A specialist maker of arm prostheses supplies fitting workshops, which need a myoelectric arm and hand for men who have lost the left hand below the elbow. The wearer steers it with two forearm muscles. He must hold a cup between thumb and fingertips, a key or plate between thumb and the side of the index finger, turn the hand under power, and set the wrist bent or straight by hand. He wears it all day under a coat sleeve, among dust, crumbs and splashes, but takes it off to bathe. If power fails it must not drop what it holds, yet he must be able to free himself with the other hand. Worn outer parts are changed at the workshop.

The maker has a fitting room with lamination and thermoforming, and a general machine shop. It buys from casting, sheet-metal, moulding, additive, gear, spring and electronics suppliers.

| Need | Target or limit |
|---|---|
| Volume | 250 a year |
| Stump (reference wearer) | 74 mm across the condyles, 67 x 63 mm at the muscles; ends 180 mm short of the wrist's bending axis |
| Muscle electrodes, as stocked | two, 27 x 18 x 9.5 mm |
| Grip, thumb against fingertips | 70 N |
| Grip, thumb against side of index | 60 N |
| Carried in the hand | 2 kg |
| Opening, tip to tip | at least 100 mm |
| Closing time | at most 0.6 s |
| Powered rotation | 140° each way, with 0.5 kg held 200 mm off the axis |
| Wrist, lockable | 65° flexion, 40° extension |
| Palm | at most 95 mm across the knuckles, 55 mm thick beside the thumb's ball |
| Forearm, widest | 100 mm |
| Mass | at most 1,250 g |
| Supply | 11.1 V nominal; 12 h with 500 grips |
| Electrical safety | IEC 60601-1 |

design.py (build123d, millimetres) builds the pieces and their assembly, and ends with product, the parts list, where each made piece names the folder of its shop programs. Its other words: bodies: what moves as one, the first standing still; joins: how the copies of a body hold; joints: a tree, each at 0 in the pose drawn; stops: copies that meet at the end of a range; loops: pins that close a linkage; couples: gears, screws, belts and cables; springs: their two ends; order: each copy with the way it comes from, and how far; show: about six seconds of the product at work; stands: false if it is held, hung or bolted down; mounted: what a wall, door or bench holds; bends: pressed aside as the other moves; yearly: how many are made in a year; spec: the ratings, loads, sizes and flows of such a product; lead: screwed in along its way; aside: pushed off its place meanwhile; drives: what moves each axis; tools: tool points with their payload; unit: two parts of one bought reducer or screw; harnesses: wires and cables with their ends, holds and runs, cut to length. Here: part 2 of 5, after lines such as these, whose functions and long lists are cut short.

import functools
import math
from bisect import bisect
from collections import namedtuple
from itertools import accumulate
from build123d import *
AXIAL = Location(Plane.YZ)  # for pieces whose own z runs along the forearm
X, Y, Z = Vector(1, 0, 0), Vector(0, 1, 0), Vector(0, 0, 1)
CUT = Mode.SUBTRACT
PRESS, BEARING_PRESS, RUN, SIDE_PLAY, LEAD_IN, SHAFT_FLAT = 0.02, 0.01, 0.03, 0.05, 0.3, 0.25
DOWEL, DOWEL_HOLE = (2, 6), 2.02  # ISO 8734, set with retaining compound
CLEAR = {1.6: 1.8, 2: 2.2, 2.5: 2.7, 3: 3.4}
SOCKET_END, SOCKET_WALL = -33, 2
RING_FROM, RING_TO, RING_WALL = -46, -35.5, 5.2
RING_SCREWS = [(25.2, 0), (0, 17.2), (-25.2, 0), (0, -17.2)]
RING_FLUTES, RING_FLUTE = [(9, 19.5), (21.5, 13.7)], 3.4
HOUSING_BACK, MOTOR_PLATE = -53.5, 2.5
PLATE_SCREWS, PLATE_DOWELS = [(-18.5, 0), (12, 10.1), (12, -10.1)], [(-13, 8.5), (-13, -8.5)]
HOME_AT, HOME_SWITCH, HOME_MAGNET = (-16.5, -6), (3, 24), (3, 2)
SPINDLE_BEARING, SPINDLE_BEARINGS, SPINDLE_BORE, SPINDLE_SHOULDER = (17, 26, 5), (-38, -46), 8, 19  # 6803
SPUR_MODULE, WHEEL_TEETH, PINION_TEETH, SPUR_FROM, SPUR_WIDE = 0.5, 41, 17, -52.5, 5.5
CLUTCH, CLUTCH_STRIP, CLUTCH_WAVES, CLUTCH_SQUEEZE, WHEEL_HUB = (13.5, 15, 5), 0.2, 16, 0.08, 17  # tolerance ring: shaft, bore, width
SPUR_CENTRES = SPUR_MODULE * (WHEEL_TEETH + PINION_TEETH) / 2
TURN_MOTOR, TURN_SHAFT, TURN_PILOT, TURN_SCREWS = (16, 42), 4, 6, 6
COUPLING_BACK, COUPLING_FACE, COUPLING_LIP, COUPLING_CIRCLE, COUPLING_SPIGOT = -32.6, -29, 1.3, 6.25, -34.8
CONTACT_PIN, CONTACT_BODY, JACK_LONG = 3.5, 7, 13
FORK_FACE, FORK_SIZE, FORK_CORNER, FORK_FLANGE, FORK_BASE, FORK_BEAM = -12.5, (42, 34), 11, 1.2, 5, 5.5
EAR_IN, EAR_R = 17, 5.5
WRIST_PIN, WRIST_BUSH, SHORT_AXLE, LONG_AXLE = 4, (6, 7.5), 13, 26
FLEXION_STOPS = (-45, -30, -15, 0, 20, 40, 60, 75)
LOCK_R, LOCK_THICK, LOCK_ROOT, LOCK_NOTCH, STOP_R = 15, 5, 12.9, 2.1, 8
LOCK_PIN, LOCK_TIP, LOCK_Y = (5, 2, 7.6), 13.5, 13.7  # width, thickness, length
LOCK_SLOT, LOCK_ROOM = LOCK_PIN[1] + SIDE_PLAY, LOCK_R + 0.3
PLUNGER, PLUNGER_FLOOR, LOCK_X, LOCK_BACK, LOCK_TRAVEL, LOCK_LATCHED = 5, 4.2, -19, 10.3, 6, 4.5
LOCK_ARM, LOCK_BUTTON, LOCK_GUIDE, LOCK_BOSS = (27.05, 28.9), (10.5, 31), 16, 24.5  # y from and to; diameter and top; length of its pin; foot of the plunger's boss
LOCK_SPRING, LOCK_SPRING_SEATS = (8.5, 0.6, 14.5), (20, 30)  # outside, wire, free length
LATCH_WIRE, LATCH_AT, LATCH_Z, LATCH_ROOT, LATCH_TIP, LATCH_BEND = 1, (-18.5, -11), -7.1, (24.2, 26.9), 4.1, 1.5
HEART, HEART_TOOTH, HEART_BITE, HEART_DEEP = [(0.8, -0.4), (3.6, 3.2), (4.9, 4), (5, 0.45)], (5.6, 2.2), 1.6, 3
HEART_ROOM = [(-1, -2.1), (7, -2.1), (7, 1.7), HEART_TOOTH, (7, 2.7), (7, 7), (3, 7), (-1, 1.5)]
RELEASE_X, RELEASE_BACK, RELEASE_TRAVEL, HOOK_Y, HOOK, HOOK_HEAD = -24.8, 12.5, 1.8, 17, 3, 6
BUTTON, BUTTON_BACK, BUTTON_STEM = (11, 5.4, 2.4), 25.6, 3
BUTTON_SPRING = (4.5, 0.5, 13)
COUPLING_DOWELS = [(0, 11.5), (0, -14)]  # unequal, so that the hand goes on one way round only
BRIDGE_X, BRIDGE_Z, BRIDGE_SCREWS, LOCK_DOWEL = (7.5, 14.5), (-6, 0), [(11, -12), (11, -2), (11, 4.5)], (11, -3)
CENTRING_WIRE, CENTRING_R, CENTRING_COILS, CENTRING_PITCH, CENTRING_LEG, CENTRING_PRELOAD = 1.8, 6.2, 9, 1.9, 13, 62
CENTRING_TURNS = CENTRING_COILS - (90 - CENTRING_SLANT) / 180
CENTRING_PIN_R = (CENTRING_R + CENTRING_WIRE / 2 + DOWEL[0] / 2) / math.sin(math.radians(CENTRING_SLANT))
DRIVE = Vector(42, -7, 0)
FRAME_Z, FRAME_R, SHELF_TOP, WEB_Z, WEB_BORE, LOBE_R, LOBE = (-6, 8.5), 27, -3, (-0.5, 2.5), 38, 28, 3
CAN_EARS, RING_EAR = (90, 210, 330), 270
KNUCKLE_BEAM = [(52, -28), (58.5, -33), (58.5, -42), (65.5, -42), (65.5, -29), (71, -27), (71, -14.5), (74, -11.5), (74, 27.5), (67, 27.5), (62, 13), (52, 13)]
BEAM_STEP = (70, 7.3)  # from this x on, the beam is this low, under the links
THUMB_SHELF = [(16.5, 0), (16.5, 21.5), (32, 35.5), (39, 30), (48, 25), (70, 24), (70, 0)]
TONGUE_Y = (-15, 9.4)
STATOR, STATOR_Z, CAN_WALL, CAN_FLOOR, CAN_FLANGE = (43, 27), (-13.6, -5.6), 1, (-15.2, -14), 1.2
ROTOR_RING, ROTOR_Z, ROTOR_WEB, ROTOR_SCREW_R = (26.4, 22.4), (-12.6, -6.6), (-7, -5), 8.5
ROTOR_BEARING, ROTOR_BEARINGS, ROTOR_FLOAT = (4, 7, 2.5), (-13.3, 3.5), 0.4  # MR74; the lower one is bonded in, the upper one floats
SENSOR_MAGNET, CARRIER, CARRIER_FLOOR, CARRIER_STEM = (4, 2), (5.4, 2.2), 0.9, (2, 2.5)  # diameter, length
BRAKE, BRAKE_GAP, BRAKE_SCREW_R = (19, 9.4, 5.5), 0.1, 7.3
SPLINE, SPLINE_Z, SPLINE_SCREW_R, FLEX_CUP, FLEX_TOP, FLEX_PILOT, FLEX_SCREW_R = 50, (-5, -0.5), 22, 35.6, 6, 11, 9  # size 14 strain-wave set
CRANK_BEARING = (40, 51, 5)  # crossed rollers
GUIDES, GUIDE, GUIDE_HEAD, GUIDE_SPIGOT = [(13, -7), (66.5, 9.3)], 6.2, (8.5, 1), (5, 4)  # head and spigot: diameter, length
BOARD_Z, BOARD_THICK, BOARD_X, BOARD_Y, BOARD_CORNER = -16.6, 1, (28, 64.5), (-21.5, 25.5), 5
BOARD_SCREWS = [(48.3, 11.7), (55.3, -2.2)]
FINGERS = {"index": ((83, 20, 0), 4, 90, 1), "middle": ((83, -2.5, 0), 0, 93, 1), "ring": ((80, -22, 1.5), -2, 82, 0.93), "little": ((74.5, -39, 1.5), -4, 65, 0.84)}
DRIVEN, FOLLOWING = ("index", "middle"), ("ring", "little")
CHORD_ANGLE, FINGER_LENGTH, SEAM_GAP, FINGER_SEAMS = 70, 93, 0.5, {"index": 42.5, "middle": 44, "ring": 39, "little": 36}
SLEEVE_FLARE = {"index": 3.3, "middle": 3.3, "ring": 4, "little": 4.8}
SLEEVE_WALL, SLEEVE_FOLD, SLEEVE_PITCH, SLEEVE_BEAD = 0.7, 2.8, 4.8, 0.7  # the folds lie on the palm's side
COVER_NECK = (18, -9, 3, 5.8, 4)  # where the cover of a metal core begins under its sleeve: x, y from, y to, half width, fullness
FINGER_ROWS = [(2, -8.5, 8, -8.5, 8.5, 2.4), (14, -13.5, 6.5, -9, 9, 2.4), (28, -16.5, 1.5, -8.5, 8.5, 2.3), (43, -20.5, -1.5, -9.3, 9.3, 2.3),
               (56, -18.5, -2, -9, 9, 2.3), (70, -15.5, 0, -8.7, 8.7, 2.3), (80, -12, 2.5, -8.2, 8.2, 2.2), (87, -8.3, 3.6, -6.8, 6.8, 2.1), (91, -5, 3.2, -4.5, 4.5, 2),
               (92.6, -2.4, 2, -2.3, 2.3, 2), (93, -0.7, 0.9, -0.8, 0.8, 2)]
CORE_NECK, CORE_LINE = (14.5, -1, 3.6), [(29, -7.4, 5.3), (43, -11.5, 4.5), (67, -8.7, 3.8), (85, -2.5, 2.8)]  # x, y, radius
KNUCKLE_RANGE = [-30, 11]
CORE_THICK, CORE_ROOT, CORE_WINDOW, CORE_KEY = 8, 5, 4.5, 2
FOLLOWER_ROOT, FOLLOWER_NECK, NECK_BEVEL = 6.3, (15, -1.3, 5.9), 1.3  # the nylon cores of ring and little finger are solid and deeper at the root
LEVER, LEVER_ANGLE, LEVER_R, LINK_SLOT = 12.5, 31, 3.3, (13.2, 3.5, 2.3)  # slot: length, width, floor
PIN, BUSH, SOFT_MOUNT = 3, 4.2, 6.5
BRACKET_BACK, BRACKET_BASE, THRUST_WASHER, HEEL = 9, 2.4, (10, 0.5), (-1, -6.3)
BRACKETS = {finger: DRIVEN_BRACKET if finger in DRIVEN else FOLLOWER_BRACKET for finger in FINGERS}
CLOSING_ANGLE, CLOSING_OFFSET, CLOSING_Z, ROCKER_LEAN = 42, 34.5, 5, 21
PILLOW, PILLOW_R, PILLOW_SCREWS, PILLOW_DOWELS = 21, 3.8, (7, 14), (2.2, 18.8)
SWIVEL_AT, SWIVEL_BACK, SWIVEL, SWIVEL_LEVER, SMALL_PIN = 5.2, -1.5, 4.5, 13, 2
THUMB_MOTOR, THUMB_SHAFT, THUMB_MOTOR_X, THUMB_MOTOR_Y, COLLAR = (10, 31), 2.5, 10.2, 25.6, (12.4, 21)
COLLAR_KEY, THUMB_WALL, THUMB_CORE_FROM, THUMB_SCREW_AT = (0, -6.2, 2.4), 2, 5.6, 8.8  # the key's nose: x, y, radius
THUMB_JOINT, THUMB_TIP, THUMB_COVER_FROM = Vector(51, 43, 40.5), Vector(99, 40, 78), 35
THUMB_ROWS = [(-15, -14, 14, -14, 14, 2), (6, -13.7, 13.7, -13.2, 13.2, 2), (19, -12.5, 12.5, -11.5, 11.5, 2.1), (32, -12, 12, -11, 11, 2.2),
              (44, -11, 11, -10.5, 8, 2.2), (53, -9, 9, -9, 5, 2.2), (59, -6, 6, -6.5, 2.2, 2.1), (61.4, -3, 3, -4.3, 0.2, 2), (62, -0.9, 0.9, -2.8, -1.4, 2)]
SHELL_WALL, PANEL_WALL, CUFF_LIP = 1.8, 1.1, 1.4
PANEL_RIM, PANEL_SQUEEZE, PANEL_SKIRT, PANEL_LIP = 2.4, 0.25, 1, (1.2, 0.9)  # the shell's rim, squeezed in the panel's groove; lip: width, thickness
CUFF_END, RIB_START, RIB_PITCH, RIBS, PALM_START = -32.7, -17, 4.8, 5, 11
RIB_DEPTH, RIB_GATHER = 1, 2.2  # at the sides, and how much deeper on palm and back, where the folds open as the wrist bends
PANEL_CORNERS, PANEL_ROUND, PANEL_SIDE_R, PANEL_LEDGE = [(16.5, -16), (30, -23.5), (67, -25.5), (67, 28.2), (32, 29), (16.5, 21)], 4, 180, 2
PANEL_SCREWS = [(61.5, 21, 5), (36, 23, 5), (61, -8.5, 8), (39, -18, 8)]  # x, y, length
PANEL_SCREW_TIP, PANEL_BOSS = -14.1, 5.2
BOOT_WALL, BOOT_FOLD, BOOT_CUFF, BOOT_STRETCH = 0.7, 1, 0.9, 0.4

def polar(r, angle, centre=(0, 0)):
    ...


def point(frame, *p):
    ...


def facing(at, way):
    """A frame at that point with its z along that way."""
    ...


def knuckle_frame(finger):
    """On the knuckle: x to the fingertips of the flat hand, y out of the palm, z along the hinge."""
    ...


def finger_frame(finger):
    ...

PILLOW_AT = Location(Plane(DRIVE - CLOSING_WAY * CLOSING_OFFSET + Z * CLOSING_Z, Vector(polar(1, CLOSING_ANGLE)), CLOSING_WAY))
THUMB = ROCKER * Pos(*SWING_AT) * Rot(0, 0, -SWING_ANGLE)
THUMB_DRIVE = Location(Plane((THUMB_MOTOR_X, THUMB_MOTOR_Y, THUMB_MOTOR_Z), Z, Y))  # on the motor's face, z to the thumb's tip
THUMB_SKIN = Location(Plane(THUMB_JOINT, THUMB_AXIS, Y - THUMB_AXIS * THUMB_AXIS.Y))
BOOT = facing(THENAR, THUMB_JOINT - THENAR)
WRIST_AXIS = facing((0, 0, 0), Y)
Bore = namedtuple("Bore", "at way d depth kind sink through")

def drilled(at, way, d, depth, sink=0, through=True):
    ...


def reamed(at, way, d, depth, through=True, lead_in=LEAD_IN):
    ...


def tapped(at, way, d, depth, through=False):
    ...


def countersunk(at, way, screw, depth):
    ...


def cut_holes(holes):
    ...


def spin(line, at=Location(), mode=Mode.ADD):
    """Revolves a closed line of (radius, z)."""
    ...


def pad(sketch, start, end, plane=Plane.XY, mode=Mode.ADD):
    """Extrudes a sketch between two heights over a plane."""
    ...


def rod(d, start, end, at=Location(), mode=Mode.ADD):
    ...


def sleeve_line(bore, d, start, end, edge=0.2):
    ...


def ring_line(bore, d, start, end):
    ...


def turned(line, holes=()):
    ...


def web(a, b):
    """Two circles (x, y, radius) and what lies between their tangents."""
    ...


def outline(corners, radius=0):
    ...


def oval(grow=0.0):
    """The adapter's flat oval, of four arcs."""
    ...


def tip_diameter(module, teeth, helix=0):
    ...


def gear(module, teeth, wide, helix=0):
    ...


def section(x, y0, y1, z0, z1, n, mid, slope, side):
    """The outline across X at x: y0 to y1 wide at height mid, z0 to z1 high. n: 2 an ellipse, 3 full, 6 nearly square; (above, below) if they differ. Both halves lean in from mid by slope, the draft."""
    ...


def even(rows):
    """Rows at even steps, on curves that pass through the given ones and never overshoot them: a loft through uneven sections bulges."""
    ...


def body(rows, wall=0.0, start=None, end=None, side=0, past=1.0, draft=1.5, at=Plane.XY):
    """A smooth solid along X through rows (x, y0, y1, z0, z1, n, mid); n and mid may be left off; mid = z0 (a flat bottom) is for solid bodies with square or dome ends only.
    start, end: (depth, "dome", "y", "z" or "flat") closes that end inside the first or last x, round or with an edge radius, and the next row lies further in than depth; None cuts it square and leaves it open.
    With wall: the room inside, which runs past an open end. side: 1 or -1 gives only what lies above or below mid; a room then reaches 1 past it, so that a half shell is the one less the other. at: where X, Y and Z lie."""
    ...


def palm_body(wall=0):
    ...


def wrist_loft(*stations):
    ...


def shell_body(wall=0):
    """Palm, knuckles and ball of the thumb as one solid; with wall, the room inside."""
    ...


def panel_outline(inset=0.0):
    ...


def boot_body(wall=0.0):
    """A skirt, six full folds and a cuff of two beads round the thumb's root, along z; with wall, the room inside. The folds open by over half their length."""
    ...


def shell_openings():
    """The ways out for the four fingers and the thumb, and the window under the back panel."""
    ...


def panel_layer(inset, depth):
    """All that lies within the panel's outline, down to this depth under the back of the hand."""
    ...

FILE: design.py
def panel_recess():
    return panel_layer(-0.15, PANEL_WALL)


def make_palm_shell():
    with BuildPart() as piece:
        add(shell_body())
        add(panel_recess(), mode=CUT)
        add(shell_body(SHELL_WALL), mode=CUT)
        for opening in shell_openings():
            add(opening, mode=CUT)
    return piece.part


def boot_seats():
    """The bellows is bonded to the ball of the thumb; its cuff is moulded small, and stretched over the thumb's cover."""
    return [BOOT.inverse() * shell_body(), BOOT.inverse() * THUMB * THUMB_DRIVE * thumb_skin(BOOT_STRETCH)]


def make_thumb_bellows():
    with BuildPart() as piece:
        add(boot_body())
        add(boot_body(BOOT_WALL), mode=CUT)
        for seat in boot_seats():
            add(seat, mode=CUT)
    return piece.part


def bellows_body(wall=0.0):
    """Cuff, five ribs and a collar; with wall, the room inside."""
    last = RIB_START + RIBS * RIB_PITCH
    with BuildPart() as piece:
        lip = COUPLING_FACE + FORK_FLANGE
        add(wrist_loft((lip if wall else CUFF_END, wall), (RIB_START - 2, wall)))
        add(wrist_loft((RIB_START - 2, wall), (RIB_START - 0.8, wall + 0.3), (RIB_START, wall + RIB_DEPTH)))
        for x in (RIB_START + k * RIB_PITCH for k in range(RIBS)):
            add(wrist_loft((x, wall + RIB_DEPTH, RIB_GATHER * (x > RIB_START)), (x + RIB_PITCH / 2, wall), (x + RIB_PITCH, wall + RIB_DEPTH, RIB_GATHER)))
        add(wrist_loft((last, wall + RIB_DEPTH, RIB_GATHER), (last + 0.9, wall)))
        add(wrist_loft((last + 0.9, wall), (PALM_START, wall)))
        if wall:  # the cuff grips the flange of the wrist fork, and a lip hooks behind it
            pad(oval(-0.4), COUPLING_FACE, lip, Plane.YZ)
            pad(oval(-CUFF_LIP), CUFF_END, COUPLING_FACE, Plane.YZ)
    return piece.part


def make_wrist_bellows():
    with BuildPart() as piece:
        add(bellows_body())
        add(bellows_body(SHELL_WALL), mode=CUT)
    return piece.part


def make_back_panel():
    """The rim of the shell's window is worked into the groove all round its edge, and seals there"""
    floor = PANEL_RIM - PANEL_SQUEEZE
    with BuildPart() as skirt:
        add(panel_layer(PANEL_LEDGE - PANEL_LIP[0], floor + PANEL_LIP[1]))
        with BuildPart(mode=CUT):
            add(panel_layer(-1, floor))
            pad(panel_outline(PANEL_LEDGE), -30, -10, mode=CUT)
        pad(panel_outline(PANEL_LEDGE + PANEL_SKIRT), -30, -10, mode=CUT)
    with BuildPart() as piece:
        add(panel_layer(0, PANEL_WALL))
        add(skirt.part)
        for x, y, _ in PANEL_SCREWS:
            rod(PANEL_BOSS, -30, BOARD_Z - BOARD_THICK, Pos(x, y))
        add(palm_body(), mode=Mode.INTERSECT)
        for x, y, long in PANEL_SCREWS:
            rod(CLEAR[1.6], -30, BOARD_Z, Pos(x, y), CUT)
            rod(3.4, -30, PANEL_SCREW_TIP - long, Pos(x, y), CUT)
    return piece.part


# ---- Fingers
def finger_rows(finger):
    _, _, length, girth = FINGERS[finger]
    k, rows = length / FINGER_LENGTH, []
    for x, y0, y1, z0, z1, n in FINGER_ROWS:
        middle, half = (y0 + y1) / 2 * k, (y1 - y0) / 2 * girth
        rows.append((x * k, middle - half, middle + half, z0 * girth, z1 * girth, n, 0))
    return rows


def finger_ring(x, back, front, half, n, mid):
    return Plane((0, 0, 0), X, Y) * section(x, -half, half, back, front, n, mid, 0, 0)


def finger_section(finger, x, inset=0.0, palmar=0.0, dorsal=0.0):
    """The finger's outline at x, that much smaller all round and that much fuller on the palm's side and on the back."""
    rows = even(finger_rows(finger))
    a, b = rows[(k := bisect([row[0] for row in rows], x, 1)) - 1], rows[k]
    _, y0, y1, _, half = (u + (v - u) * (x - a[0]) / (b[0] - a[0]) for u, v in zip(a[:5], b[:5]))
    return finger_ring(x, y0 + inset - dorsal, y1 - inset + palmar, half - inset, a[5], (y0 + y1) / 2)


def bevel_section(x, back, side, size):
    top = CORE_THICK / 2 + 1
    return Wire.make_polygon([(x, back + size + 1, side * top), (x, back - 3, side * (top - size - 4)), (x, back - 3, side * top)])


def core_blank(finger):
    """One curved piece with a lever at its root. The soft cover keys through a window in a metal core, and through two holes near the tip of a nylon one."""
    _, _, length, girth = FINGERS[finger]
    k = length / FINGER_LENGTH
    root, neck = (CORE_ROOT, CORE_NECK) if finger in DRIVEN else (FOLLOWER_ROOT, tuple(size * girth for size in FOLLOWER_NECK))
    line = [(0, 0, root), neck, *((x * k, y * k, r * girth) for x, y, r in CORE_LINE)]
    lever = (*polar(LEVER, LEVER_ANGLE), LEVER_R)
    with BuildPart() as piece:
        with BuildSketch():
            for a, b in [*zip(line, line[1:]), ((0, 0, CORE_ROOT), lever), (lever, (CORE_NECK[0] * k, *CORE_NECK[1:]))]:
                add(web(a, b))
            if finger in DRIVEN:
                add(web((*neck[:2], CORE_WINDOW / 2 - 0.5), (*line[2][:2], CORE_WINDOW / 2)), mode=CUT)
            else:  # bent right back, the finger stands on its bracket with its heel, which spares its spring
                floor = BRACKET_BASE - BRACKET_BACK
                add(Rot(0, 0, -CHORD_ANGLE - KNUCKLE_RANGE[0]) * outline([polar(root - 0.1, 175), (floor, HEEL[0]), (floor, HEEL[1]), polar(root - 0.1, -88)]))
                with Locations(*(circle[:2] for circle in line[-2:])):
                    Circle(CORE_KEY / 2, mode=CUT)
        extrude(amount=CORE_THICK / 2, both=True)
        for side in (-1, 1) * (finger in FOLLOWING):  # bevels on the back of the bare neck, where the sleeve lies when the hand is open
            add(Solid.make_loft([bevel_section(x, y - r, side, size) for (x, y, r), size in zip(line, (-0.2, NECK_BEVEL, -0.2))], ruled=True), mode=CUT)
    return piece.part


def core_holes(finger):
    """The link's pin is pressed into the metal cores and bonded into the plastic ones."""
    fit = -PRESS if finger in DRIVEN else RUN
    return [reamed((0, 0, CORE_THICK / 2), -Z, SOFT_MOUNT, CORE_THICK), reamed((*polar(LEVER, LEVER_ANGLE), CORE_THICK / 2), -Z, PIN + fit, CORE_THICK)]


def finger_core(finger):
    with BuildPart() as piece:
        add(core_blank(finger))
        with BuildSketch(Plane((polar(LEVER, LEVER_ANGLE)[0], LINK_SLOT[2], 0), X, Y)):
            SlotOverall(*LINK_SLOT[:2])
        extrude(amount=10, mode=CUT)
        cut_holes(core_holes(finger))
    return piece.part


def sleeve_sections(finger, wall=0.0):
    """From inside the knuckle to the seam: a root that blends into the knuckle, folds and cuff. With wall, of the room inside, which has a bead in its cuff."""
    seam, step, flanks = FINGER_SEAMS[finger], SLEEVE_PITCH / 2, 7 if finger in DRIVEN else 5
    first, thicker = seam - (flanks + 2) * step, wall * (math.hypot(1, SLEEVE_FOLD / step) - 1)
    root = [finger_section(finger, first * share, wall, SLEEVE_FOLD, SLEEVE_FLARE[finger] * (1 - share) ** 2) for share in (0, 0.4, 0.6, 0.8)]
    folds = [finger_section(finger, first + k * step, wall, SLEEVE_FOLD - thicker if k % 2 == 0 else 0.3 - thicker) for k in range(flanks + 1)]
    return [*root, *folds, finger_section(finger, seam - step, wall and wall + SLEEVE_BEAD), finger_section(finger, seam, wall)]


@functools.cache
def sleeve_body(finger, wall=0.0):
    return Solid.make_loft(sleeve_sections(finger, wall), ruled=True)


def sleeve_seat(finger):
    return finger_frame(finger).inverse() * shell_body(SHELL_WALL)


def finger_sleeve(finger):
    """Seals the finger's root: bonded into the shell, and stretched over the cover, where its bead sits in a groove. Its folds open with the hand."""
    with BuildPart() as piece:
        add(sleeve_body(finger))
        add(sleeve_body(finger, SLEEVE_WALL), mode=CUT)
        add(sleeve_seat(finger), mode=CUT)
    return piece.solids().sort_by(SortBy.VOLUME)[-1]


def finger_skin(finger):
    """The finger's outside from the seam at its middle joint on, and behind that the seat of the sleeve."""
    seam, (x, back, front, half, n) = FINGER_SEAMS[finger], COVER_NECK
    seat = sleeve_sections(finger, SLEEVE_WALL)[-3:] + [finger_section(finger, seam + 2 * SEAM_GAP, SLEEVE_WALL)]
    with BuildPart() as piece:
        add(body(finger_rows(finger), draft=0))
        split(bisect_by=Plane.YZ.offset(seam + SEAM_GAP))
        add(Solid.make_loft([finger_ring(x, back, front, half, n, (back + front) / 2)] * (finger in DRIVEN) + seat, ruled=True))
    return piece.part


def finger_cover(finger):
    with BuildPart() as piece:
        add(finger_skin(finger))
        add(core_blank(finger), mode=CUT)
    return piece.part


def make_index_core():
    return finger_core("index")


def make_middle_core():
    return finger_core("middle")


def make_ring_core():
    return finger_core("ring")


def make_little_core():
    return finger_core("little")


def make_index_cover():
    return finger_cover("index")


def make_middle_cover():
    return finger_cover("middle")


def make_ring_cover():
    return finger_cover("ring")


def make_little_cover():
    return finger_cover("little")


def make_index_sleeve():
    return finger_sleeve("index")


def make_middle_sleeve():
    return finger_sleeve("middle")


def make_ring_sleeve():
    return finger_sleeve("ring")


def make_little_sleeve():
    return finger_sleeve("little")


# ---- Thumb body, on the motor's axis
THUMB_SKIN_HERE = (THUMB * THUMB_DRIVE).inverse() * THUMB_SKIN
THUMB_WIRE_X, THUMB_LEAD_AT, THUMB_TIE = -COLLAR[0] / 2 - 1.1, COLLAR[1] + 2, THUMB_CORE_FROM - 1.4
TIE_ROOM = ring_line(0, 22, -20, THUMB_CORE_FROM)
THUMB_SCREW = countersunk((0, COLLAR_KEY[1] - COLLAR_KEY[2] - THUMB_WALL, THUMB_SCREW_AT), Y, 2, THUMB_WALL + 1)


def collar_outline(grow=0.0):
    """Egg-shaped, so that the thumb cannot turn on it."""
    x, y, r = COLLAR_KEY
    return web((0, 0, COLLAR[0] / 2 + grow), (x, y, r + grow))


def wire_channel(grow=0.0):
    return web((0, 0, 2.8 + grow), (THUMB_WIRE_X, 0, 1.5 + grow))


def thumb_core_blank():
    shoulder, tip = THUMB_MOTOR[1] + 2.5, point(THUMB_SKIN_HERE, THUMB_ROWS[-1][0] - 9, 0, -2)
    with BuildPart() as piece:
        pad(collar_outline(THUMB_WALL), THUMB_CORE_FROM, THUMB_LEAD_AT)
        spin([(0, THUMB_LEAD_AT), (COLLAR[0] / 2 + THUMB_WALL - 0.1, THUMB_LEAD_AT), (7, shoulder), (0, shoulder)])
        pad(wire_channel(1.1), THUMB_CORE_FROM, THUMB_LEAD_AT + 2.7)
        root = Z * (shoulder - 3)
        long = (tip - root).length
        spin([(0, 0), (6.8, 0), (3.5, long - 1), (2.5, long), (0, long)], facing(root, tip - root))
    return piece.part


def thumb_pocket():
    with BuildPart() as pocket:
        pad(collar_outline(0.1), -20, COLLAR[1])
        rod(THUMB_MOTOR[0] + 0.6, 0, THUMB_MOTOR[1] + 0.5)
        pad(wire_channel(), -20, THUMB_LEAD_AT + 1.5)
    return pocket.part


def make_thumb_core():
    """Slides onto the gearbox's collar and is held by one screw under the bellows, so that a worn thumb can be changed"""
    with BuildPart() as piece:
        add(thumb_core_blank())
        add(thumb_pocket(), mode=CUT)
        cut_holes([THUMB_SCREW])
    return piece.part


def thumb_skin(inset=0.0):
    with BuildPart() as piece:
        add(THUMB_SKIN_HERE * body(THUMB_ROWS, inset, start=(14, "dome"), draft=0))
        rod(50, 0, THUMB_COVER_FROM, (THUMB * THUMB_DRIVE).inverse() * BOOT, CUT)
    return piece.part


def thumb_cover_blank():
    """With a way in for the screw."""
    with BuildPart() as piece:
        add(thumb_skin())
        pad(web((0, 0, 2.8), (0, THUMB_SCREW_AT, 2.4)), -COLLAR_KEY[1], 20, Plane.XZ, CUT)
    return piece.part


def make_thumb_cover():
    with BuildPart() as piece:
        add(thumb_cover_blank())
        spin(TIE_ROOM, mode=CUT)
        add(thumb_core_blank(), mode=CUT)
    return piece.part


# ---- Rotator
SOCKET_RING_HOLES = [tapped((x, y, RING_TO), -Z, 2, 6.5) for x, y in RING_SCREWS]


def make_socket_ring():
    with BuildPart() as piece:
        with BuildSketch(Plane.XY.offset(RING_FROM)):
            add(oval())
            add(oval(-RING_WALL), mode=CUT)
            with Locations(*((i * x, j * y) for x, y in RING_FLUTES for i in (-1, 1) for j in (-1, 1))):  # flutes key into the adhesive
                Circle(RING_FLUTE / 2, mode=CUT)
        extrude(amount=RING_TO - RING_FROM)
        cut_holes(SOCKET_RING_HOLES)
    return piece.part


ROTATOR_HOLES = [*(countersunk((x, y, SOCKET_END), -Z, 2, SOCKET_END - RING_TO) for x, y in RING_SCREWS),
                 *(tapped((x, y, HOUSING_BACK), Z, 2, 4.5) for x, y in PLATE_SCREWS),
                 *(reamed((x, y, HOUSING_BACK), Z, DOWEL_HOLE, 4, False) for x, y in PLATE_DOWELS),
                 drilled((*HOME_AT, HOUSING_BACK), Z, HOME_SWITCH[0] + 0.1, SOCKET_END - HOUSING_BACK, HOME_SWITCH[0] + 0.7)]
Seat = namedtuple("Seat", "at way d depth")
ROTATOR_SEATS = [Seat(Z * SOCKET_END, -Z, SPINDLE_BEARING[1] - BEARING_PRESS, SOCKET_END - SPINDLE_BEARINGS[0]),
                 Seat(Z * HOUSING_BACK, Z, SPINDLE_BEARING[1] - BEARING_PRESS, SPINDLE_BEARINGS[1] + SPINDLE_BEARING[2] - HOUSING_BACK)]


def cut_seats(seats):
    """Bored seats with a flat shoulder and a lead-in."""
    for at, way, d, depth in seats:
        spin([(0, 0), (d / 2 + LEAD_IN, 0), (d / 2, LEAD_IN), (d / 2, depth), (0, depth)], facing(at, way), CUT)


def make_rotator_housing():
    with BuildPart() as piece:
        pad(oval(), RING_TO, SOCKET_END)
        pad(oval(-RING_WALL - SIDE_PLAY), HOUSING_BACK, RING_TO)
        rod(SPINDLE_BEARING[1] - 2.4, HOUSING_BACK, SOCKET_END, mode=CUT)
        cut_seats(ROTATOR_SEATS)
        rod(tip_diameter(SPUR_MODULE, PINION_TEETH) + 1.5, HOUSING_BACK, SPUR_FROM + SPUR_WIDE + 0.7, Pos(SPUR_CENTRES, 0), CUT)
        cut_holes(ROTATOR_HOLES)
    return piece.part


SPINDLE_END, SPINDLE_R = SOCKET_END - 0.4, (SPINDLE_BEARING[0] + BEARING_PRESS) / 2  # it ends short, so that the coupling plate clamps the inner rings
SPINDLE_HOLES = [tapped((*polar(COUPLING_CIRCLE, 45 + 90 * k), SPINDLE_END), -Z, 2.5, 5) for k in range(4)]
SPUR_TO, WHEEL_BACK = SPUR_FROM + SPUR_WIDE, HOUSING_BACK + 0.2
CLUTCH_FROM, CLUTCH_TO = WHEEL_BACK + 0.6, WHEEL_BACK + 0.7 + CLUTCH[2]
SPINDLE_LINE = [*sleeve_line(SPINDLE_BORE, CLUTCH[0], WHEEL_BACK + 0.1, 0)[:3], (CLUTCH[0] / 2, CLUTCH_TO), ((CLUTCH[1] - RUN) / 2, CLUTCH_TO), ((CLUTCH[1] - RUN) / 2, SPUR_TO),
                (SPINDLE_SHOULDER / 2, SPUR_TO), (SPINDLE_SHOULDER / 2, SPINDLE_BEARINGS[1]),
                (SPINDLE_R, SPINDLE_BEARINGS[1]), (SPINDLE_R, SPINDLE_END - LEAD_IN), (SPINDLE_R - LEAD_IN, SPINDLE_END), (SPINDLE_BORE / 2, SPINDLE_END)]
WHEEL_BORE_LINE = [(CLUTCH[1] / 2 + 0.2, SPUR_TO), (CLUTCH[1] / 2, SPUR_TO - 0.2), (CLUTCH[1] / 2, CLUTCH_FROM), ((CLUTCH[0] + RUN) / 2, CLUTCH_FROM), ((CLUTCH[0] + RUN) / 2, WHEEL_BACK)]
SPACER_LINE = ring_line(SPINDLE_BEARING[0] + 0.1, SPINDLE_SHOULDER + 0.5, SPINDLE_BEARINGS[1] + SPINDLE_BEARING[2], SPINDLE_BEARINGS[0])


def make_bearing_spacer():
    """Faced to the width of the housing's shoulder, it keeps the coupling screws' pull off the balls."""
    return turned(SPACER_LINE)


def make_spindle():
    return turned(SPINDLE_LINE, SPINDLE_HOLES)


def make_rotator_wheel():
    """Centred on two lands of the spindle, which it drives only through the tolerance ring: a twist on the hand of over 2.2 Nm slips there and spares the gear motor."""
    with BuildPart() as piece:
        add(Pos(0, 0, SPUR_FROM + SPUR_WIDE / 2) * gear(SPUR_MODULE, WHEEL_TEETH, SPUR_WIDE))
        rod(WHEEL_HUB, WHEEL_BACK, SPUR_FROM)
        spin([(0, SPUR_TO), *WHEEL_BORE_LINE, (0, WHEEL_BACK)], mode=CUT)
    return piece.part


def d_bore(shaft):
    """Slides over a shaft and is driven by its flat."""
    with BuildSketch() as bore:
        Circle((shaft + RUN) / 2)
        with Locations(((shaft + RUN) / 2 - SHAFT_FLAT, 0)):
            Rectangle(shaft, shaft, align=(Align.MIN, Align.CENTER), mode=CUT)
    return bore.face()


ROTATOR_PINION_BORE, THUMB_PINION_BORE, WORM_BORE = d_bore(TURN_SHAFT), d_bore(THUMB_SHAFT), d_bore(PIN)


def make_rotator_pinion():
    with BuildPart() as piece:
        add(gear(SPUR_MODULE, PINION_TEETH, SPUR_WIDE))
        extrude(ROTATOR_PINION_BORE, amount=SPUR_WIDE, both=True, mode=CUT)
    return piece.part


MOTOR_PLATE_HOLES = [*(drilled((x, y, 0), -Z, CLEAR[2], MOTOR_PLATE) for x, y in PLATE_SCREWS), tapped((0, 0, 0), -Z, 6, MOTOR_PLATE, True),
                     reamed((SPUR_CENTRES, 0, 0), -Z, TURN_PILOT + RUN, MOTOR_PLATE, lead_in=0),
                     *(countersunk((SPUR_CENTRES, side * TURN_SCREWS, 0), -Z, 2, MOTOR_PLATE) for side in (-1, 1)),
                     *(reamed((x, y, 0), -Z, DOWEL_HOLE, MOTOR_PLATE) for x, y in PLATE_DOWELS), drilled((*HOME_AT, 0), -Z, CLEAR[3], MOTOR_PLATE)]


def make_motor_plate():
    with BuildPart() as piece:
        pad(oval(-RING_WALL - 0.2), -MOTOR_PLATE, 0)
        cut_holes(MOTOR_PLATE_HOLES)
    return piece.part


COUPLING_THICK = COUPLING_FACE - SOCKET_END
COUPLING_HOLES = [*(countersunk((h.at.X, h.at.Y, COUPLING_FACE), -Z, 2.5, COUPLING_THICK) for h in SPINDLE_HOLES),
                  drilled((0, 0, COUPLING_FACE), -Z, CONTACT_PIN + 1, COUPLING_FACE - COUPLING_SPIGOT),
                  *(reamed((x, y, COUPLING_FACE), -Z, PIN + RUN, COUPLING_THICK) for x, y in COUPLING_DOWELS),
                  Bore(Vector(*HOME_AT, COUPLING_BACK), Z, HOME_MAGNET[0] + 0.1, HOME_MAGNET[1], "flat", 0, True)]


def make_coupling_plate():
    """Centred in the spindle's bore. The hand's two hooks pass through it and spring outward under the lip."""
    with BuildPart() as piece:
        pad(oval(-CUFF_LIP - 0.3), COUPLING_BACK, COUPLING_FACE)
        rod(SPINDLE_SHOULDER, SOCKET_END, COUPLING_BACK)
        spin(sleeve_line(0, SPINDLE_BORE - 0.02, COUPLING_SPIGOT, COUPLING_BACK, LEAD_IN))
        for side in (-1, 1):
            free, caught = side * (HOOK_Y - RELEASE_TRAVEL), side * HOOK_Y
            pad(web((free, 0, HOOK_HEAD / 2 + 0.7), (caught, 0, HOOK_HEAD / 2 + 0.7)), SOCKET_END, COUPLING_FACE - COUPLING_LIP, mode=CUT)
            rod(HOOK + 2 * RELEASE_TRAVEL + 0.1, COUPLING_BACK, COUPLING_FACE, Pos(free, 0), CUT)
        cut_holes(COUPLING_HOLES)
    return piece.part


# ---- Wrist
FORK_SIDE = FORK_SIZE[0] / 2
FORK_HOLES = [reamed((0, 0, COUPLING_FACE), Z, CONTACT_BODY + RUN, FORK_FACE - COUPLING_FACE),
              *(reamed((x, y, COUPLING_FACE), Z, PIN - PRESS, FORK_BASE) for x, y in COUPLING_DOWELS),
              reamed((LOCK_SPRING_SEATS[0], 0, 0), -X, WRIST_PIN - PRESS, LOCK_SPRING_SEATS[0] + FORK_SIDE),
              reamed((FORK_SIDE, 0, -STOP_R), -X, PIN - PRESS, FORK_SIDE - EAR_IN),
              *(Bore(Vector(side * FORK_SIDE, 0, x), X * -side, PLUNGER + 0.1, FORK_SIDE - PLUNGER_FLOOR, "flat", PLUNGER + 0.5, True)
                for side, x in ((1, LOCK_X), (1, RELEASE_X), (-1, RELEASE_X)))]
LOCK_FLAT = (LOCK_PIN[0] - LOCK_PIN[1]) / 2
LOCK_SLOT_ENDS = (LOCK_Y - LOCK_FLAT - LOCK_TRAVEL, LOCK_Y + LOCK_FLAT)
HEART_PLANE = Plane((LATCH_AT[1], -FORK_BEAM, LATCH_AT[0]), -X, Y)


def make_wrist_fork():
    """Past its low base it is only a beam, so that the skin has room to fold at full flexion. The heart cam lies in the beam's back."""
    with BuildSketch() as heart:
        add(outline(HEART))
        with Locations(HEART_TOOTH):
            Circle(HEART_BITE, mode=CUT)
    with BuildPart() as piece:
        pad(oval(), COUPLING_FACE, COUPLING_FACE + FORK_FLANGE)
        with BuildSketch(Plane.XY.offset(COUPLING_FACE)):
            RectangleRounded(*FORK_SIZE, FORK_CORNER)
        extrude(amount=FORK_BASE)
        with BuildSketch(Plane.XY.offset(COUPLING_FACE)):
            Rectangle(FORK_SIZE[0], 2 * FORK_BEAM)
        extrude(amount=FORK_FACE - COUPLING_FACE)
        for start in (EAR_IN + SIDE_PLAY, -FORK_SIDE):
            with BuildSketch(Plane.YZ.offset(start)):
                Circle(EAR_R)
                Rectangle(2 * EAR_R, -FORK_FACE, align=(Align.CENTER, Align.MAX))
            extrude(amount=FORK_SIDE - EAR_IN - SIDE_PLAY)
        with BuildSketch(Plane.XY.offset(FORK_FACE)):  # room for the lock sector
            with Locations((EAR_IN + SIDE_PLAY - 3.25, 0)):
                Rectangle(6.5, 2 * FORK_BEAM)
        extrude(amount=-LOCK_ROOM - FORK_FACE, mode=CUT)
        pad(web(*((y, 0, LOCK_SLOT / 2) for y in LOCK_SLOT_ENDS)), LOCK_X, FORK_FACE, mode=CUT)
        for side in (-1, 1):
            pad(web(*((side * y, 0, HOOK / 2 + SIDE_PLAY) for y in (HOOK_Y - RELEASE_TRAVEL + SIDE_PLAY, HOOK_Y - SIDE_PLAY))), COUPLING_FACE, RELEASE_X, mode=CUT)
        rod(LOCK_SPRING[0] + 0.5, LOCK_SPRING_SEATS[0], FORK_SIDE, AXIAL, CUT)
        with BuildSketch(HEART_PLANE) as cam:
            add(outline(HEART_ROOM))
            fillet(cam.vertices().sort_by_distance((*HEART_TOOTH, 0))[1:], 0.9)
            add(heart.sketch, mode=CUT)
        extrude(amount=HEART_DEEP, mode=CUT)
        cut_holes(FORK_HOLES)
    return piece.part


KNUCKLE_SIDE = EAR_IN - LOCK_THICK

KNUCKLE_GAP = EAR_IN - WRIST_BUSH[1]
WRIST_KNUCKLE_HOLES = [reamed((0, KNUCKLE_SIDE, 0), -Y, WRIST_BUSH[0], KNUCKLE_SIDE + EAR_IN), reamed((LOCK_DOWEL[0], KNUCKLE_SIDE, LOCK_DOWEL[1]), -Y, PIN - PRESS, 3.5, False),
                       *(countersunk((x, y, BRIDGE_Z[0]), Z, 2.5, -BRIDGE_Z[0]) for x, y in BRIDGE_SCREWS),
                       *(reamed((-CENTRING_PIN_R, side * face, 0), Y * -side, DOWEL_HOLE, face - KNUCKLE_GAP) for side, face in ((1, KNUCKLE_SIDE), (-1, EAR_IN)))]


def make_wrist_knuckle():
    """A pin in the tail of each eye lifts one leg of the centring spring off the fork."""
    with BuildPart() as piece:
        with BuildSketch(Plane.XZ.offset(-KNUCKLE_SIDE)):
            add(web((-CENTRING_PIN_R, 0, 2.3), (0, 0, -BRIDGE_Z[0])))
            Rectangle(BRIDGE_X[1], -2 * BRIDGE_Z[0], align=(Align.MIN, Align.CENTER))
        extrude(amount=KNUCKLE_SIDE + EAR_IN)
        pad(outline([(-20, -KNUCKLE_GAP), (BRIDGE_X[0], -KNUCKLE_GAP), (BRIDGE_X[0], KNUCKLE_GAP), (-20, KNUCKLE_GAP)], 1.6), -10, 10, mode=CUT)
        pad(outline([(-BRIDGE_Z[0], -20), (20, -20), (20, KNUCKLE_GAP), (0, KNUCKLE_GAP), (0, -KNUCKLE_GAP), (-BRIDGE_Z[0], -KNUCKLE_GAP)]), BRIDGE_Z[1], 10, mode=CUT)
        cut_holes(WRIST_KNUCKLE_HOLES)
    return piece.part


LOCK_SECTOR_HOLES = [reamed((0, 0, 0), Z, WRIST_BUSH[0], LOCK_THICK), reamed((*LOCK_DOWEL, 0), Z, PIN + RUN, LOCK_THICK)]


def lock_sector(holes):
    first, last = 180 - FLEXION_STOPS[-1], 180 - FLEXION_STOPS[0]
    with BuildPart() as piece:
        with BuildSketch():
            Circle(LOCK_R)
            add(outline([(0, 0), *(polar(3 * LOCK_R, a) for a in (first - 11, (first + last) / 2, last + 11))]), mode=Mode.INTERSECT)
            for end in (first, last):
                add(web((*LOCK_DOWEL, 3.7), (*polar(STOP_R, end), 3.9)))
            add(web((0, 0, EAR_R), (*LOCK_DOWEL, 3.5)))
            for stop in FLEXION_STOPS:
                with Locations(Rot(0, 0, 180 - stop) * Pos(LOCK_ROOT, 0)):
                    RectangleRounded(5, LOCK_NOTCH, 0.8, align=(Align.MIN, Align.CENTER), mode=CUT)
            SlotArc(Edge.make_circle(STOP_R, start_angle=first, end_angle=last), PIN + 0.2, mode=CUT)
        extrude(amount=LOCK_THICK)
        cut_holes(holes)
    return piece.part


def make_lock_sector():
    """A notch for each wrist position; the stop pin runs in its arc slot."""
    return lock_sector(LOCK_SECTOR_HOLES)


def plunger_line(back, shoulder, stem):
    end = shoulder + stem
    return [(0, back), (PLUNGER / 2 - LEAD_IN, back), (PLUNGER / 2, back + LEAD_IN), (PLUNGER / 2, shoulder),
            (BUTTON_STEM / 2, shoulder), (BUTTON_STEM / 2, end - LEAD_IN), (BUTTON_STEM / 2 - LEAD_IN, end), (0, end)]


WRIST_BUSH_LINE = sleeve_line(WRIST_PIN + RUN, WRIST_BUSH[0] + PRESS, 0, WRIST_BUSH[1], LEAD_IN)
SHORT_AXLE_LINE = sleeve_line(SMALL_PIN + RUN, WRIST_PIN, FORK_SIDE - SHORT_AXLE, FORK_SIDE, LEAD_IN)
LOCK_PLUNGER_LINE, RELEASE_PLUNGER_LINE = plunger_line(LOCK_BACK, LOCK_BOSS, 4.2), plunger_line(RELEASE_BACK, BUTTON_BACK, 1.5)
RELEASE_PLUNGER_HOLES = [tapped((-PLUNGER / 2, 0, HOOK_Y), X, HOOK, PLUNGER, True)]
LOCK_BUTTON_HOLES = [reamed((LOCK_X, LOCK_BOSS, 0), Y, BUTTON_STEM - PRESS, LOCK_ARM[1] - LOCK_BOSS, lead_in=0),
                     reamed((0, LOCK_ARM[0], 0), Y, SMALL_PIN + RUN, LOCK_BUTTON[1] - LOCK_ARM[0]),
                     drilled((LATCH_AT[0], LATCH_ROOT[0], LATCH_Z), Y, LATCH_WIRE + 0.1, LOCK_ARM[1] - LATCH_ROOT[0])]
HOOK_LONG, HOOK_THREAD, HOOK_DRAW, HOOK_SLOT = 7.4, 4.6, (0.7, 0.3), (0.5, 0.7)
HOOK_UNDER = COUPLING_FACE - COUPLING_LIP - SIDE_PLAY
HOOK_LINE = [(0, -HOOK_LONG), (HOOK / 2 - LEAD_IN, -HOOK_LONG), (HOOK / 2, LEAD_IN - HOOK_LONG), (HOOK / 2, 0), (HOOK_HEAD / 2 - HOOK_DRAW[0], 0),
             (HOOK_HEAD / 2, HOOK_DRAW[1]), (HOOK_HEAD / 2, 0.45), (1.4, 2.35), (0, 2.35)]


def make_wrist_bush():
    return turned(WRIST_BUSH_LINE)


def make_short_wrist_axle():
    """Hollow: it guides the lock button's pin."""
    return turned(SHORT_AXLE_LINE)


def make_lock_plunger():
    with BuildPart() as piece:
        spin(LOCK_PLUNGER_LINE)
        with BuildSketch(Plane((0, 0, LOCK_Y), Z, X)):
            SlotOverall(LOCK_PIN[0] + SIDE_PLAY, LOCK_SLOT)
        extrude(amount=PLUNGER, both=True, mode=CUT)
    return piece.part


def make_lock_pin():
    """Flat and hardened; its round edges find the notch."""
    with BuildPart() as piece:
        with BuildSketch():
            SlotOverall(*LOCK_PIN[:2])
        extrude(amount=LOCK_PIN[2])
    return piece.part


def make_lock_button():
    """It lies on the wrist's axis, well away from the releases, and works the plunger through its arm. The lug holds the latch wire."""
    (under, over), r, top, seat = LOCK_ARM, LOCK_BUTTON[0] / 2, LOCK_BUTTON[1], LOCK_SPRING[0] / 2 + 0.25
    elbow, hub, lug = (LOCK_X, 0, 2.7), (0, 0, r - 0.25), (LATCH_AT[0], -FORK_BEAM, 1.35)
    with BuildPart() as piece:
        with BuildSketch(Plane.XZ.offset(-over)):
            for a, b in ((elbow, hub), (elbow, lug), (lug, hub)):
                add(web(a, b))
            add(outline([corner[:2] for corner in (elbow, hub, lug)]))
        extrude(amount=over - under)
        rod(2 * lug[2], LATCH_ROOT[0], over, facing((LATCH_AT[0], 0, LATCH_Z), Y))
        rod(PLUNGER - 0.1, LOCK_BOSS, over, facing((LOCK_X, 0, 0), Y))
        pad(outline([(over, -3.5), (over, LATCH_Z - 2), (over - 2.5, LATCH_Z - 2)]), -30, -r - 0.5, Plane.YZ, CUT)  # clears the bellows
        spin([(0, under), (r, under), (r, top - 0.8), (r - 0.8, top), (0, top)], WRIST_AXIS)
        spin(ring_line(WRIST_PIN, 2 * seat, under, LOCK_SPRING_SEATS[1]), WRIST_AXIS, CUT)
        cut_holes(LOCK_BUTTON_HOLES)
    return piece.part


def bent_wire(d, edges):
    path = Wire(edges)
    with BuildPart() as piece:
        with BuildSketch(Plane(path @ 0, z_dir=path % 0)):
            Circle(d / 2)
        sweep(path=path)
    return piece.part


LATCH_LONG = LATCH_ROOT[1] - LATCH_AT[1]


def make_latch_wire():
    """One push leads its tip round the heart into the notch, which keeps the wrist unlocked; the next push lets it out by the other side."""
    bend = Edge.make_tangent_arc(Y * LATCH_BEND, -Y, Z * LATCH_BEND)
    return bent_wire(LATCH_WIRE, [Edge.make_line(Y * LATCH_LONG, bend @ 0), bend, Edge.make_line(bend @ 1, Z * LATCH_TIP)])


def make_release_plunger():
    return turned(RELEASE_PLUNGER_LINE, RELEASE_PLUNGER_HOLES)


def make_release_hook():
    """Its cone rides into the coupling plate as the hand is pushed on, and the bevel under its head draws a sagging hand home."""
    with BuildPart() as piece:
        spin(HOOK_LINE)
        with Locations((0, 0, HOOK_LINE[-1][1])):
            Box(HOOK_HEAD, HOOK_SLOT[0], 2 * HOOK_SLOT[1], mode=CUT)
    return piece.part


def make_wrist_button():
    with BuildPart() as piece:
        with BuildSketch():
            SlotOverall(*BUTTON[:2], rotation=90)
        extrude(amount=BUTTON[2])
        fillet(piece.edges().group_by(Axis.Z)[-1], 0.9)
        spin([(0, 0), (BUTTON_STEM / 2 + 0.3, 0), (BUTTON_STEM / 2 + 0.1, 0.2), (BUTTON_STEM / 2 + 0.1, 1.55), (0, 1.55)], mode=CUT)
    return piece.part


def centring_path():
    rises = [min(CENTRING_TURNS - k, 1) * CENTRING_PITCH for k in range(CENTRING_COILS)]
    coils = [Edge.make_helix(CENTRING_PITCH, rise, CENTRING_R, (0, 0, k * CENTRING_PITCH), lefthand=True) for k, rise in enumerate(rises)]
    first, last = coils[0] @ 0, coils[-1] @ 1
    return [Edge.make_line(first + Y * CENTRING_LEG, first), *coils, Edge.make_line(last, last + Vector(polar(CENTRING_LEG, -360 * CENTRING_TURNS - 90)))]


def make_centring_spring():
    """Wound up to 0.33 Nm, more than the hand's own weight asks; bending the wrist either way winds it further."""
    return bent_wire(CENTRING_WIRE, centring_path())


def make_spring_sleeve():
    return turned(sleeve_line(WRIST_PIN + 0.3, 2 * CENTRING_R - CENTRING_WIRE - 0.6, 0.25 - KNUCKLE_GAP, KNUCKLE_GAP - 0.25, 0.5))


def coil(outside, wire, long):
    return turned(ring_line(outside - 2 * wire, outside, 0, long))


def make_button_spring():
    return coil(*BUTTON_SPRING[:2], RELEASE_BACK - PLUNGER_FLOOR)


def make_lock_spring():
    return coil(*LOCK_SPRING[:2], LOCK_SPRING_SEATS[1] - LOCK_SPRING_SEATS[0])


# ---- Palm frame and main drive
CAN_SCREWS = [polar(LOBE_R, angle, DRIVE) for angle in CAN_EARS]
RING_SCREW = polar(LOBE_R, RING_EAR, DRIVE)
SPLINE_SCREWS = [polar(SPLINE_SCREW_R, 60 * k) for k in range(6)]
WEB_RELIEF = WEB_Z[1] - 0.3
BOARD_POSTS = [(x, y) for x, y, _ in PANEL_SCREWS[:2]]
CRANK_BEARING_Z, GUIDE_THREAD = FRAME_Z[1] - CRANK_BEARING[2], FRAME_Z[1] - GUIDE_SPIGOT[1] - 0.2
FRAME_HOLES = [*(tapped((x, y, FRAME_Z[0]), Z, 2, 4.5) for x, y in CAN_SCREWS),
               *(tapped(DRIVE + Vector(x, y, WEB_Z[0]), Z, 2, WEB_RELIEF - WEB_Z[0], True) for x, y in SPLINE_SCREWS),
               *(tapped((x, y, BRIDGE_Z[1]), Z, 2.5, FRAME_Z[1], True) for x, y in BRIDGE_SCREWS),
               *(countersunk(point(PILLOW_AT, s, FRAME_Z[0] - CLOSING_Z, 0), Z, 2.5, SHELF_TOP - FRAME_Z[0]) for s in PILLOW_SCREWS),
               *(reamed((x, y, FRAME_Z[0]), Z, PIN, SHELF_TOP - FRAME_Z[0]) for x, y in BOARD_POSTS),
               tapped((*RING_SCREW, FRAME_Z[1]), -Z, 2, 6.2),
               *(tapped((x, y, GUIDE_THREAD), -Z, 2, GUIDE_THREAD - BRIDGE_Z[1], x < BRIDGE_X[1]) for x, y in GUIDES),
               *(reamed(point(PILLOW_AT, s, FRAME_Z[0] - CLOSING_Z, 0), Z, DOWEL_HOLE, SHELF_TOP - FRAME_Z[0]) for s in PILLOW_DOWELS),
               *(tapped(point(knuckle_frame(finger), -BRACKET_BACK, *p), -X, 2, 4.3) for finger in FINGERS for p in BRACKETS[finger].screws),
               *(reamed(point(knuckle_frame(finger), -BRACKET_BACK, *p), -X, DOWEL_HOLE, 3.8, False) for finger in FINGERS for p in BRACKETS[finger].dowels)]
FRAME_SEATS = [Seat(DRIVE + Z * FRAME_Z[1], -Z, CRANK_BEARING[1] - BEARING_PRESS, CRANK_BEARING[2]), Seat(DRIVE + Z * FRAME_Z[0], Z, SPLINE, WEB_Z[0] - FRAME_Z[0])]
GUIDE_SEATS = [Seat(Vector(x, y, FRAME_Z[1]), -Z, GUIDE_SPIGOT[0], FRAME_Z[1] - GUIDE_THREAD) for x, y in GUIDES]


def make_palm_frame():
    with BuildPart() as piece:
        with BuildSketch(Plane.XY.offset(FRAME_Z[0])):
            with Locations(DRIVE):
                Circle(FRAME_R)
            for x, y in (*CAN_SCREWS, RING_SCREW):
                add(web((DRIVE.X, DRIVE.Y, 20), (x, y, LOBE)))
            add(outline(KNUCKLE_BEAM, 1.6))
            with Locations(THUMB_SHELF[0]):
                Rectangle(14, TONGUE_Y[1], align=Align.MIN)
        extrude(amount=FRAME_Z[1] - FRAME_Z[0])
        pad(outline(THUMB_SHELF, 1.6), FRAME_Z[0], SHELF_TOP)
        pad(outline([(BRIDGE_X[0], TONGUE_Y[0]), (24, TONGUE_Y[0] - 9), (30, TONGUE_Y[1]), (BRIDGE_X[0], TONGUE_Y[1])], 1.6), BRIDGE_Z[1], FRAME_Z[1])
        with Locations((BEAM_STEP[0], 0, BEAM_STEP[1])):
            Box(10, 80, 5, align=(Align.MIN, Align.CENTER, Align.MIN), mode=CUT)
        cut_seats(FRAME_SEATS + GUIDE_SEATS)
        rod(WEB_BORE, *FRAME_Z, Pos(DRIVE), CUT)
        rod(CRANK_BEARING[1] - 3, WEB_RELIEF, FRAME_Z[1], Pos(DRIVE), CUT)
        cut_holes(FRAME_HOLES)
    return piece.part


CAN_BOSSES = [(x - DRIVE.X, y - DRIVE.Y) for x, y, *_ in (*PANEL_SCREWS[2:], *BOARD_SCREWS)]
BRAKE_SCREWS = [polar(BRAKE_SCREW_R, angle) for angle in (130, 310)]
STATOR_LEAD_Z, LEAD_SLOT, BRAKE_LEAD = -11, 4.6, polar(7.3, 190)
CAN_R, ROTOR_SEAT_R = STATOR[0] / 2 + CAN_WALL, (ROTOR_BEARING[1] + 0.02) / 2
CAN_LINE = [(CARRIER[0] / 2 + 0.3, CAN_FLOOR[0]), (CAN_R, CAN_FLOOR[0]), (CAN_R, FRAME_Z[0] - CAN_FLANGE), (FRAME_R - 0.8, FRAME_Z[0] - CAN_FLANGE), (FRAME_R - 0.8, FRAME_Z[0]),
            ((SPLINE - RUN) / 2, FRAME_Z[0]), ((SPLINE - RUN) / 2, SPLINE_Z[0] - 0.4), ((SPLINE - RUN) / 2 - LEAD_IN, SPLINE_Z[0] - 0.1),
            ((STATOR[0] + RUN) / 2 + LEAD_IN, SPLINE_Z[0] - 0.1), ((STATOR[0] + RUN) / 2, SPLINE_Z[0] - 0.4), ((STATOR[0] + RUN) / 2, STATOR_Z[0]),
            (STATOR[0] / 2 - 0.8, STATOR_Z[0]), (STATOR[0] / 2 - 0.8, CAN_FLOOR[1]), (BRAKE[1] / 2 - SIDE_PLAY, CAN_FLOOR[1]),
            (BRAKE[1] / 2 - SIDE_PLAY, ROTOR_BEARINGS[0] + ROTOR_BEARING[2]), (ROTOR_SEAT_R, ROTOR_BEARINGS[0] + ROTOR_BEARING[2]),
            (ROTOR_SEAT_R, ROTOR_BEARINGS[0]), (CARRIER[0] / 2 + 0.3, ROTOR_BEARINGS[0])]
CAN_HOLES = [*(drilled((*polar(LOBE_R, angle), FRAME_Z[0] - CAN_FLANGE), Z, CLEAR[2], CAN_FLANGE) for angle in CAN_EARS),
             *(tapped((x, y, BOARD_Z), Z, 1.6, CAN_FLOOR[1] - BOARD_Z, True) for x, y in CAN_BOSSES),
             *(countersunk((x, y, CAN_FLOOR[0]), Z, 2, CAN_FLOOR[1] - CAN_FLOOR[0]) for x, y in BRAKE_SCREWS),
             drilled((*BRAKE_LEAD, CAN_FLOOR[0]), Z, 3.5, CAN_FLOOR[1] - CAN_FLOOR[0])]


def make_motor_can():
    with BuildPart() as piece:
        spin(CAN_LINE)
        with BuildSketch(Plane.XY.offset(FRAME_Z[0])):
            for angle in CAN_EARS:
                add(web((0, 0, 19), (*polar(LOBE_R, angle), LOBE - 0.3)))
            Circle(CAN_R, mode=CUT)
        extrude(amount=-CAN_FLANGE)
        for at in CAN_BOSSES:
            rod(4.4, BOARD_Z, CAN_FLOOR[0], Pos(*at))
        pad(web((-FRAME_R, 0, LEAD_SLOT / 2), (0.5 - STATOR[0] / 2, 0, LEAD_SLOT / 2)), CAN_FLOOR[0], 0, mode=CUT)  # the stator's leads slide down this slot
        cut_holes(CAN_HOLES)
    return piece.part


ROTOR_ENDS, ROTOR_SKIRT = (ROTOR_BEARINGS[0], ROTOR_BEARINGS[1] + ROTOR_BEARING[2]), ROTOR_BEARINGS[0] + ROTOR_BEARING[2]
ROTOR_JOURNAL, ROTOR_BELL = (ROTOR_BEARING[0] + BEARING_PRESS / 2) / 2, (ROTOR_RING[1] - 0.04) / 2
ROTOR_LINE = [(0, ROTOR_ENDS[0]), (ROTOR_JOURNAL - 0.2, ROTOR_ENDS[0]), (ROTOR_JOURNAL, ROTOR_ENDS[0] + 0.2), (ROTOR_JOURNAL, ROTOR_ENDS[0] + ROTOR_BEARING[2]),
              (2.4, ROTOR_ENDS[0] + ROTOR_BEARING[2]), (2.4, ROTOR_WEB[0]), (BRAKE[0] / 2 + 0.5, ROTOR_WEB[0]), (BRAKE[0] / 2 + 0.5, ROTOR_SKIRT),
              (ROTOR_BELL, ROTOR_SKIRT), (ROTOR_BELL, ROTOR_Z[1]), (ROTOR_BELL + 1, ROTOR_Z[1]), (ROTOR_BELL + 1, ROTOR_WEB[1]),
              ((FLEX_PILOT - RUN) / 2, ROTOR_WEB[1]), ((FLEX_PILOT - RUN) / 2, -2.3), ((FLEX_PILOT - RUN) / 2 - LEAD_IN, -2), (2.4, -2), (2.4, ROTOR_BEARINGS[1]),
              (ROTOR_JOURNAL, ROTOR_BEARINGS[1]), (ROTOR_JOURNAL, ROTOR_ENDS[1] - LEAD_IN), (ROTOR_JOURNAL - LEAD_IN, ROTOR_ENDS[1]), (0, ROTOR_ENDS[1])]
ROTOR_HOLES = [tapped((*polar(ROTOR_SCREW_R, 90 * k), ROTOR_WEB[1]), -Z, 2, ROTOR_WEB[1] - ROTOR_WEB[0], True) for k in range(4)]
CARRIER_SEAT = reamed(Z * ROTOR_ENDS[0], Z, CARRIER_STEM[0], CARRIER_STEM[1] + 0.3, False, 0.2)
CARRIER_LINE = [*sleeve_line(0, CARRIER_STEM[0] - RUN, -CARRIER_STEM[1], 0)[:3], ((CARRIER_STEM[0] - RUN) / 2, 0), (CARRIER[0] / 2 - 0.5, 0), (CARRIER[0] / 2, 0.5), (CARRIER[0] / 2, CARRIER[1]),
                (SENSOR_MAGNET[0] / 2 + SIDE_PLAY, CARRIER[1]), (SENSOR_MAGNET[0] / 2 + SIDE_PLAY, CARRIER_FLOOR), (0, CARRIER_FLOOR)]


def make_rotor_shaft():
    """Shaft and bell in one: the magnet ring outside, the brake inside"""
    return turned(ROTOR_LINE, [*ROTOR_HOLES, CARRIER_SEAT])
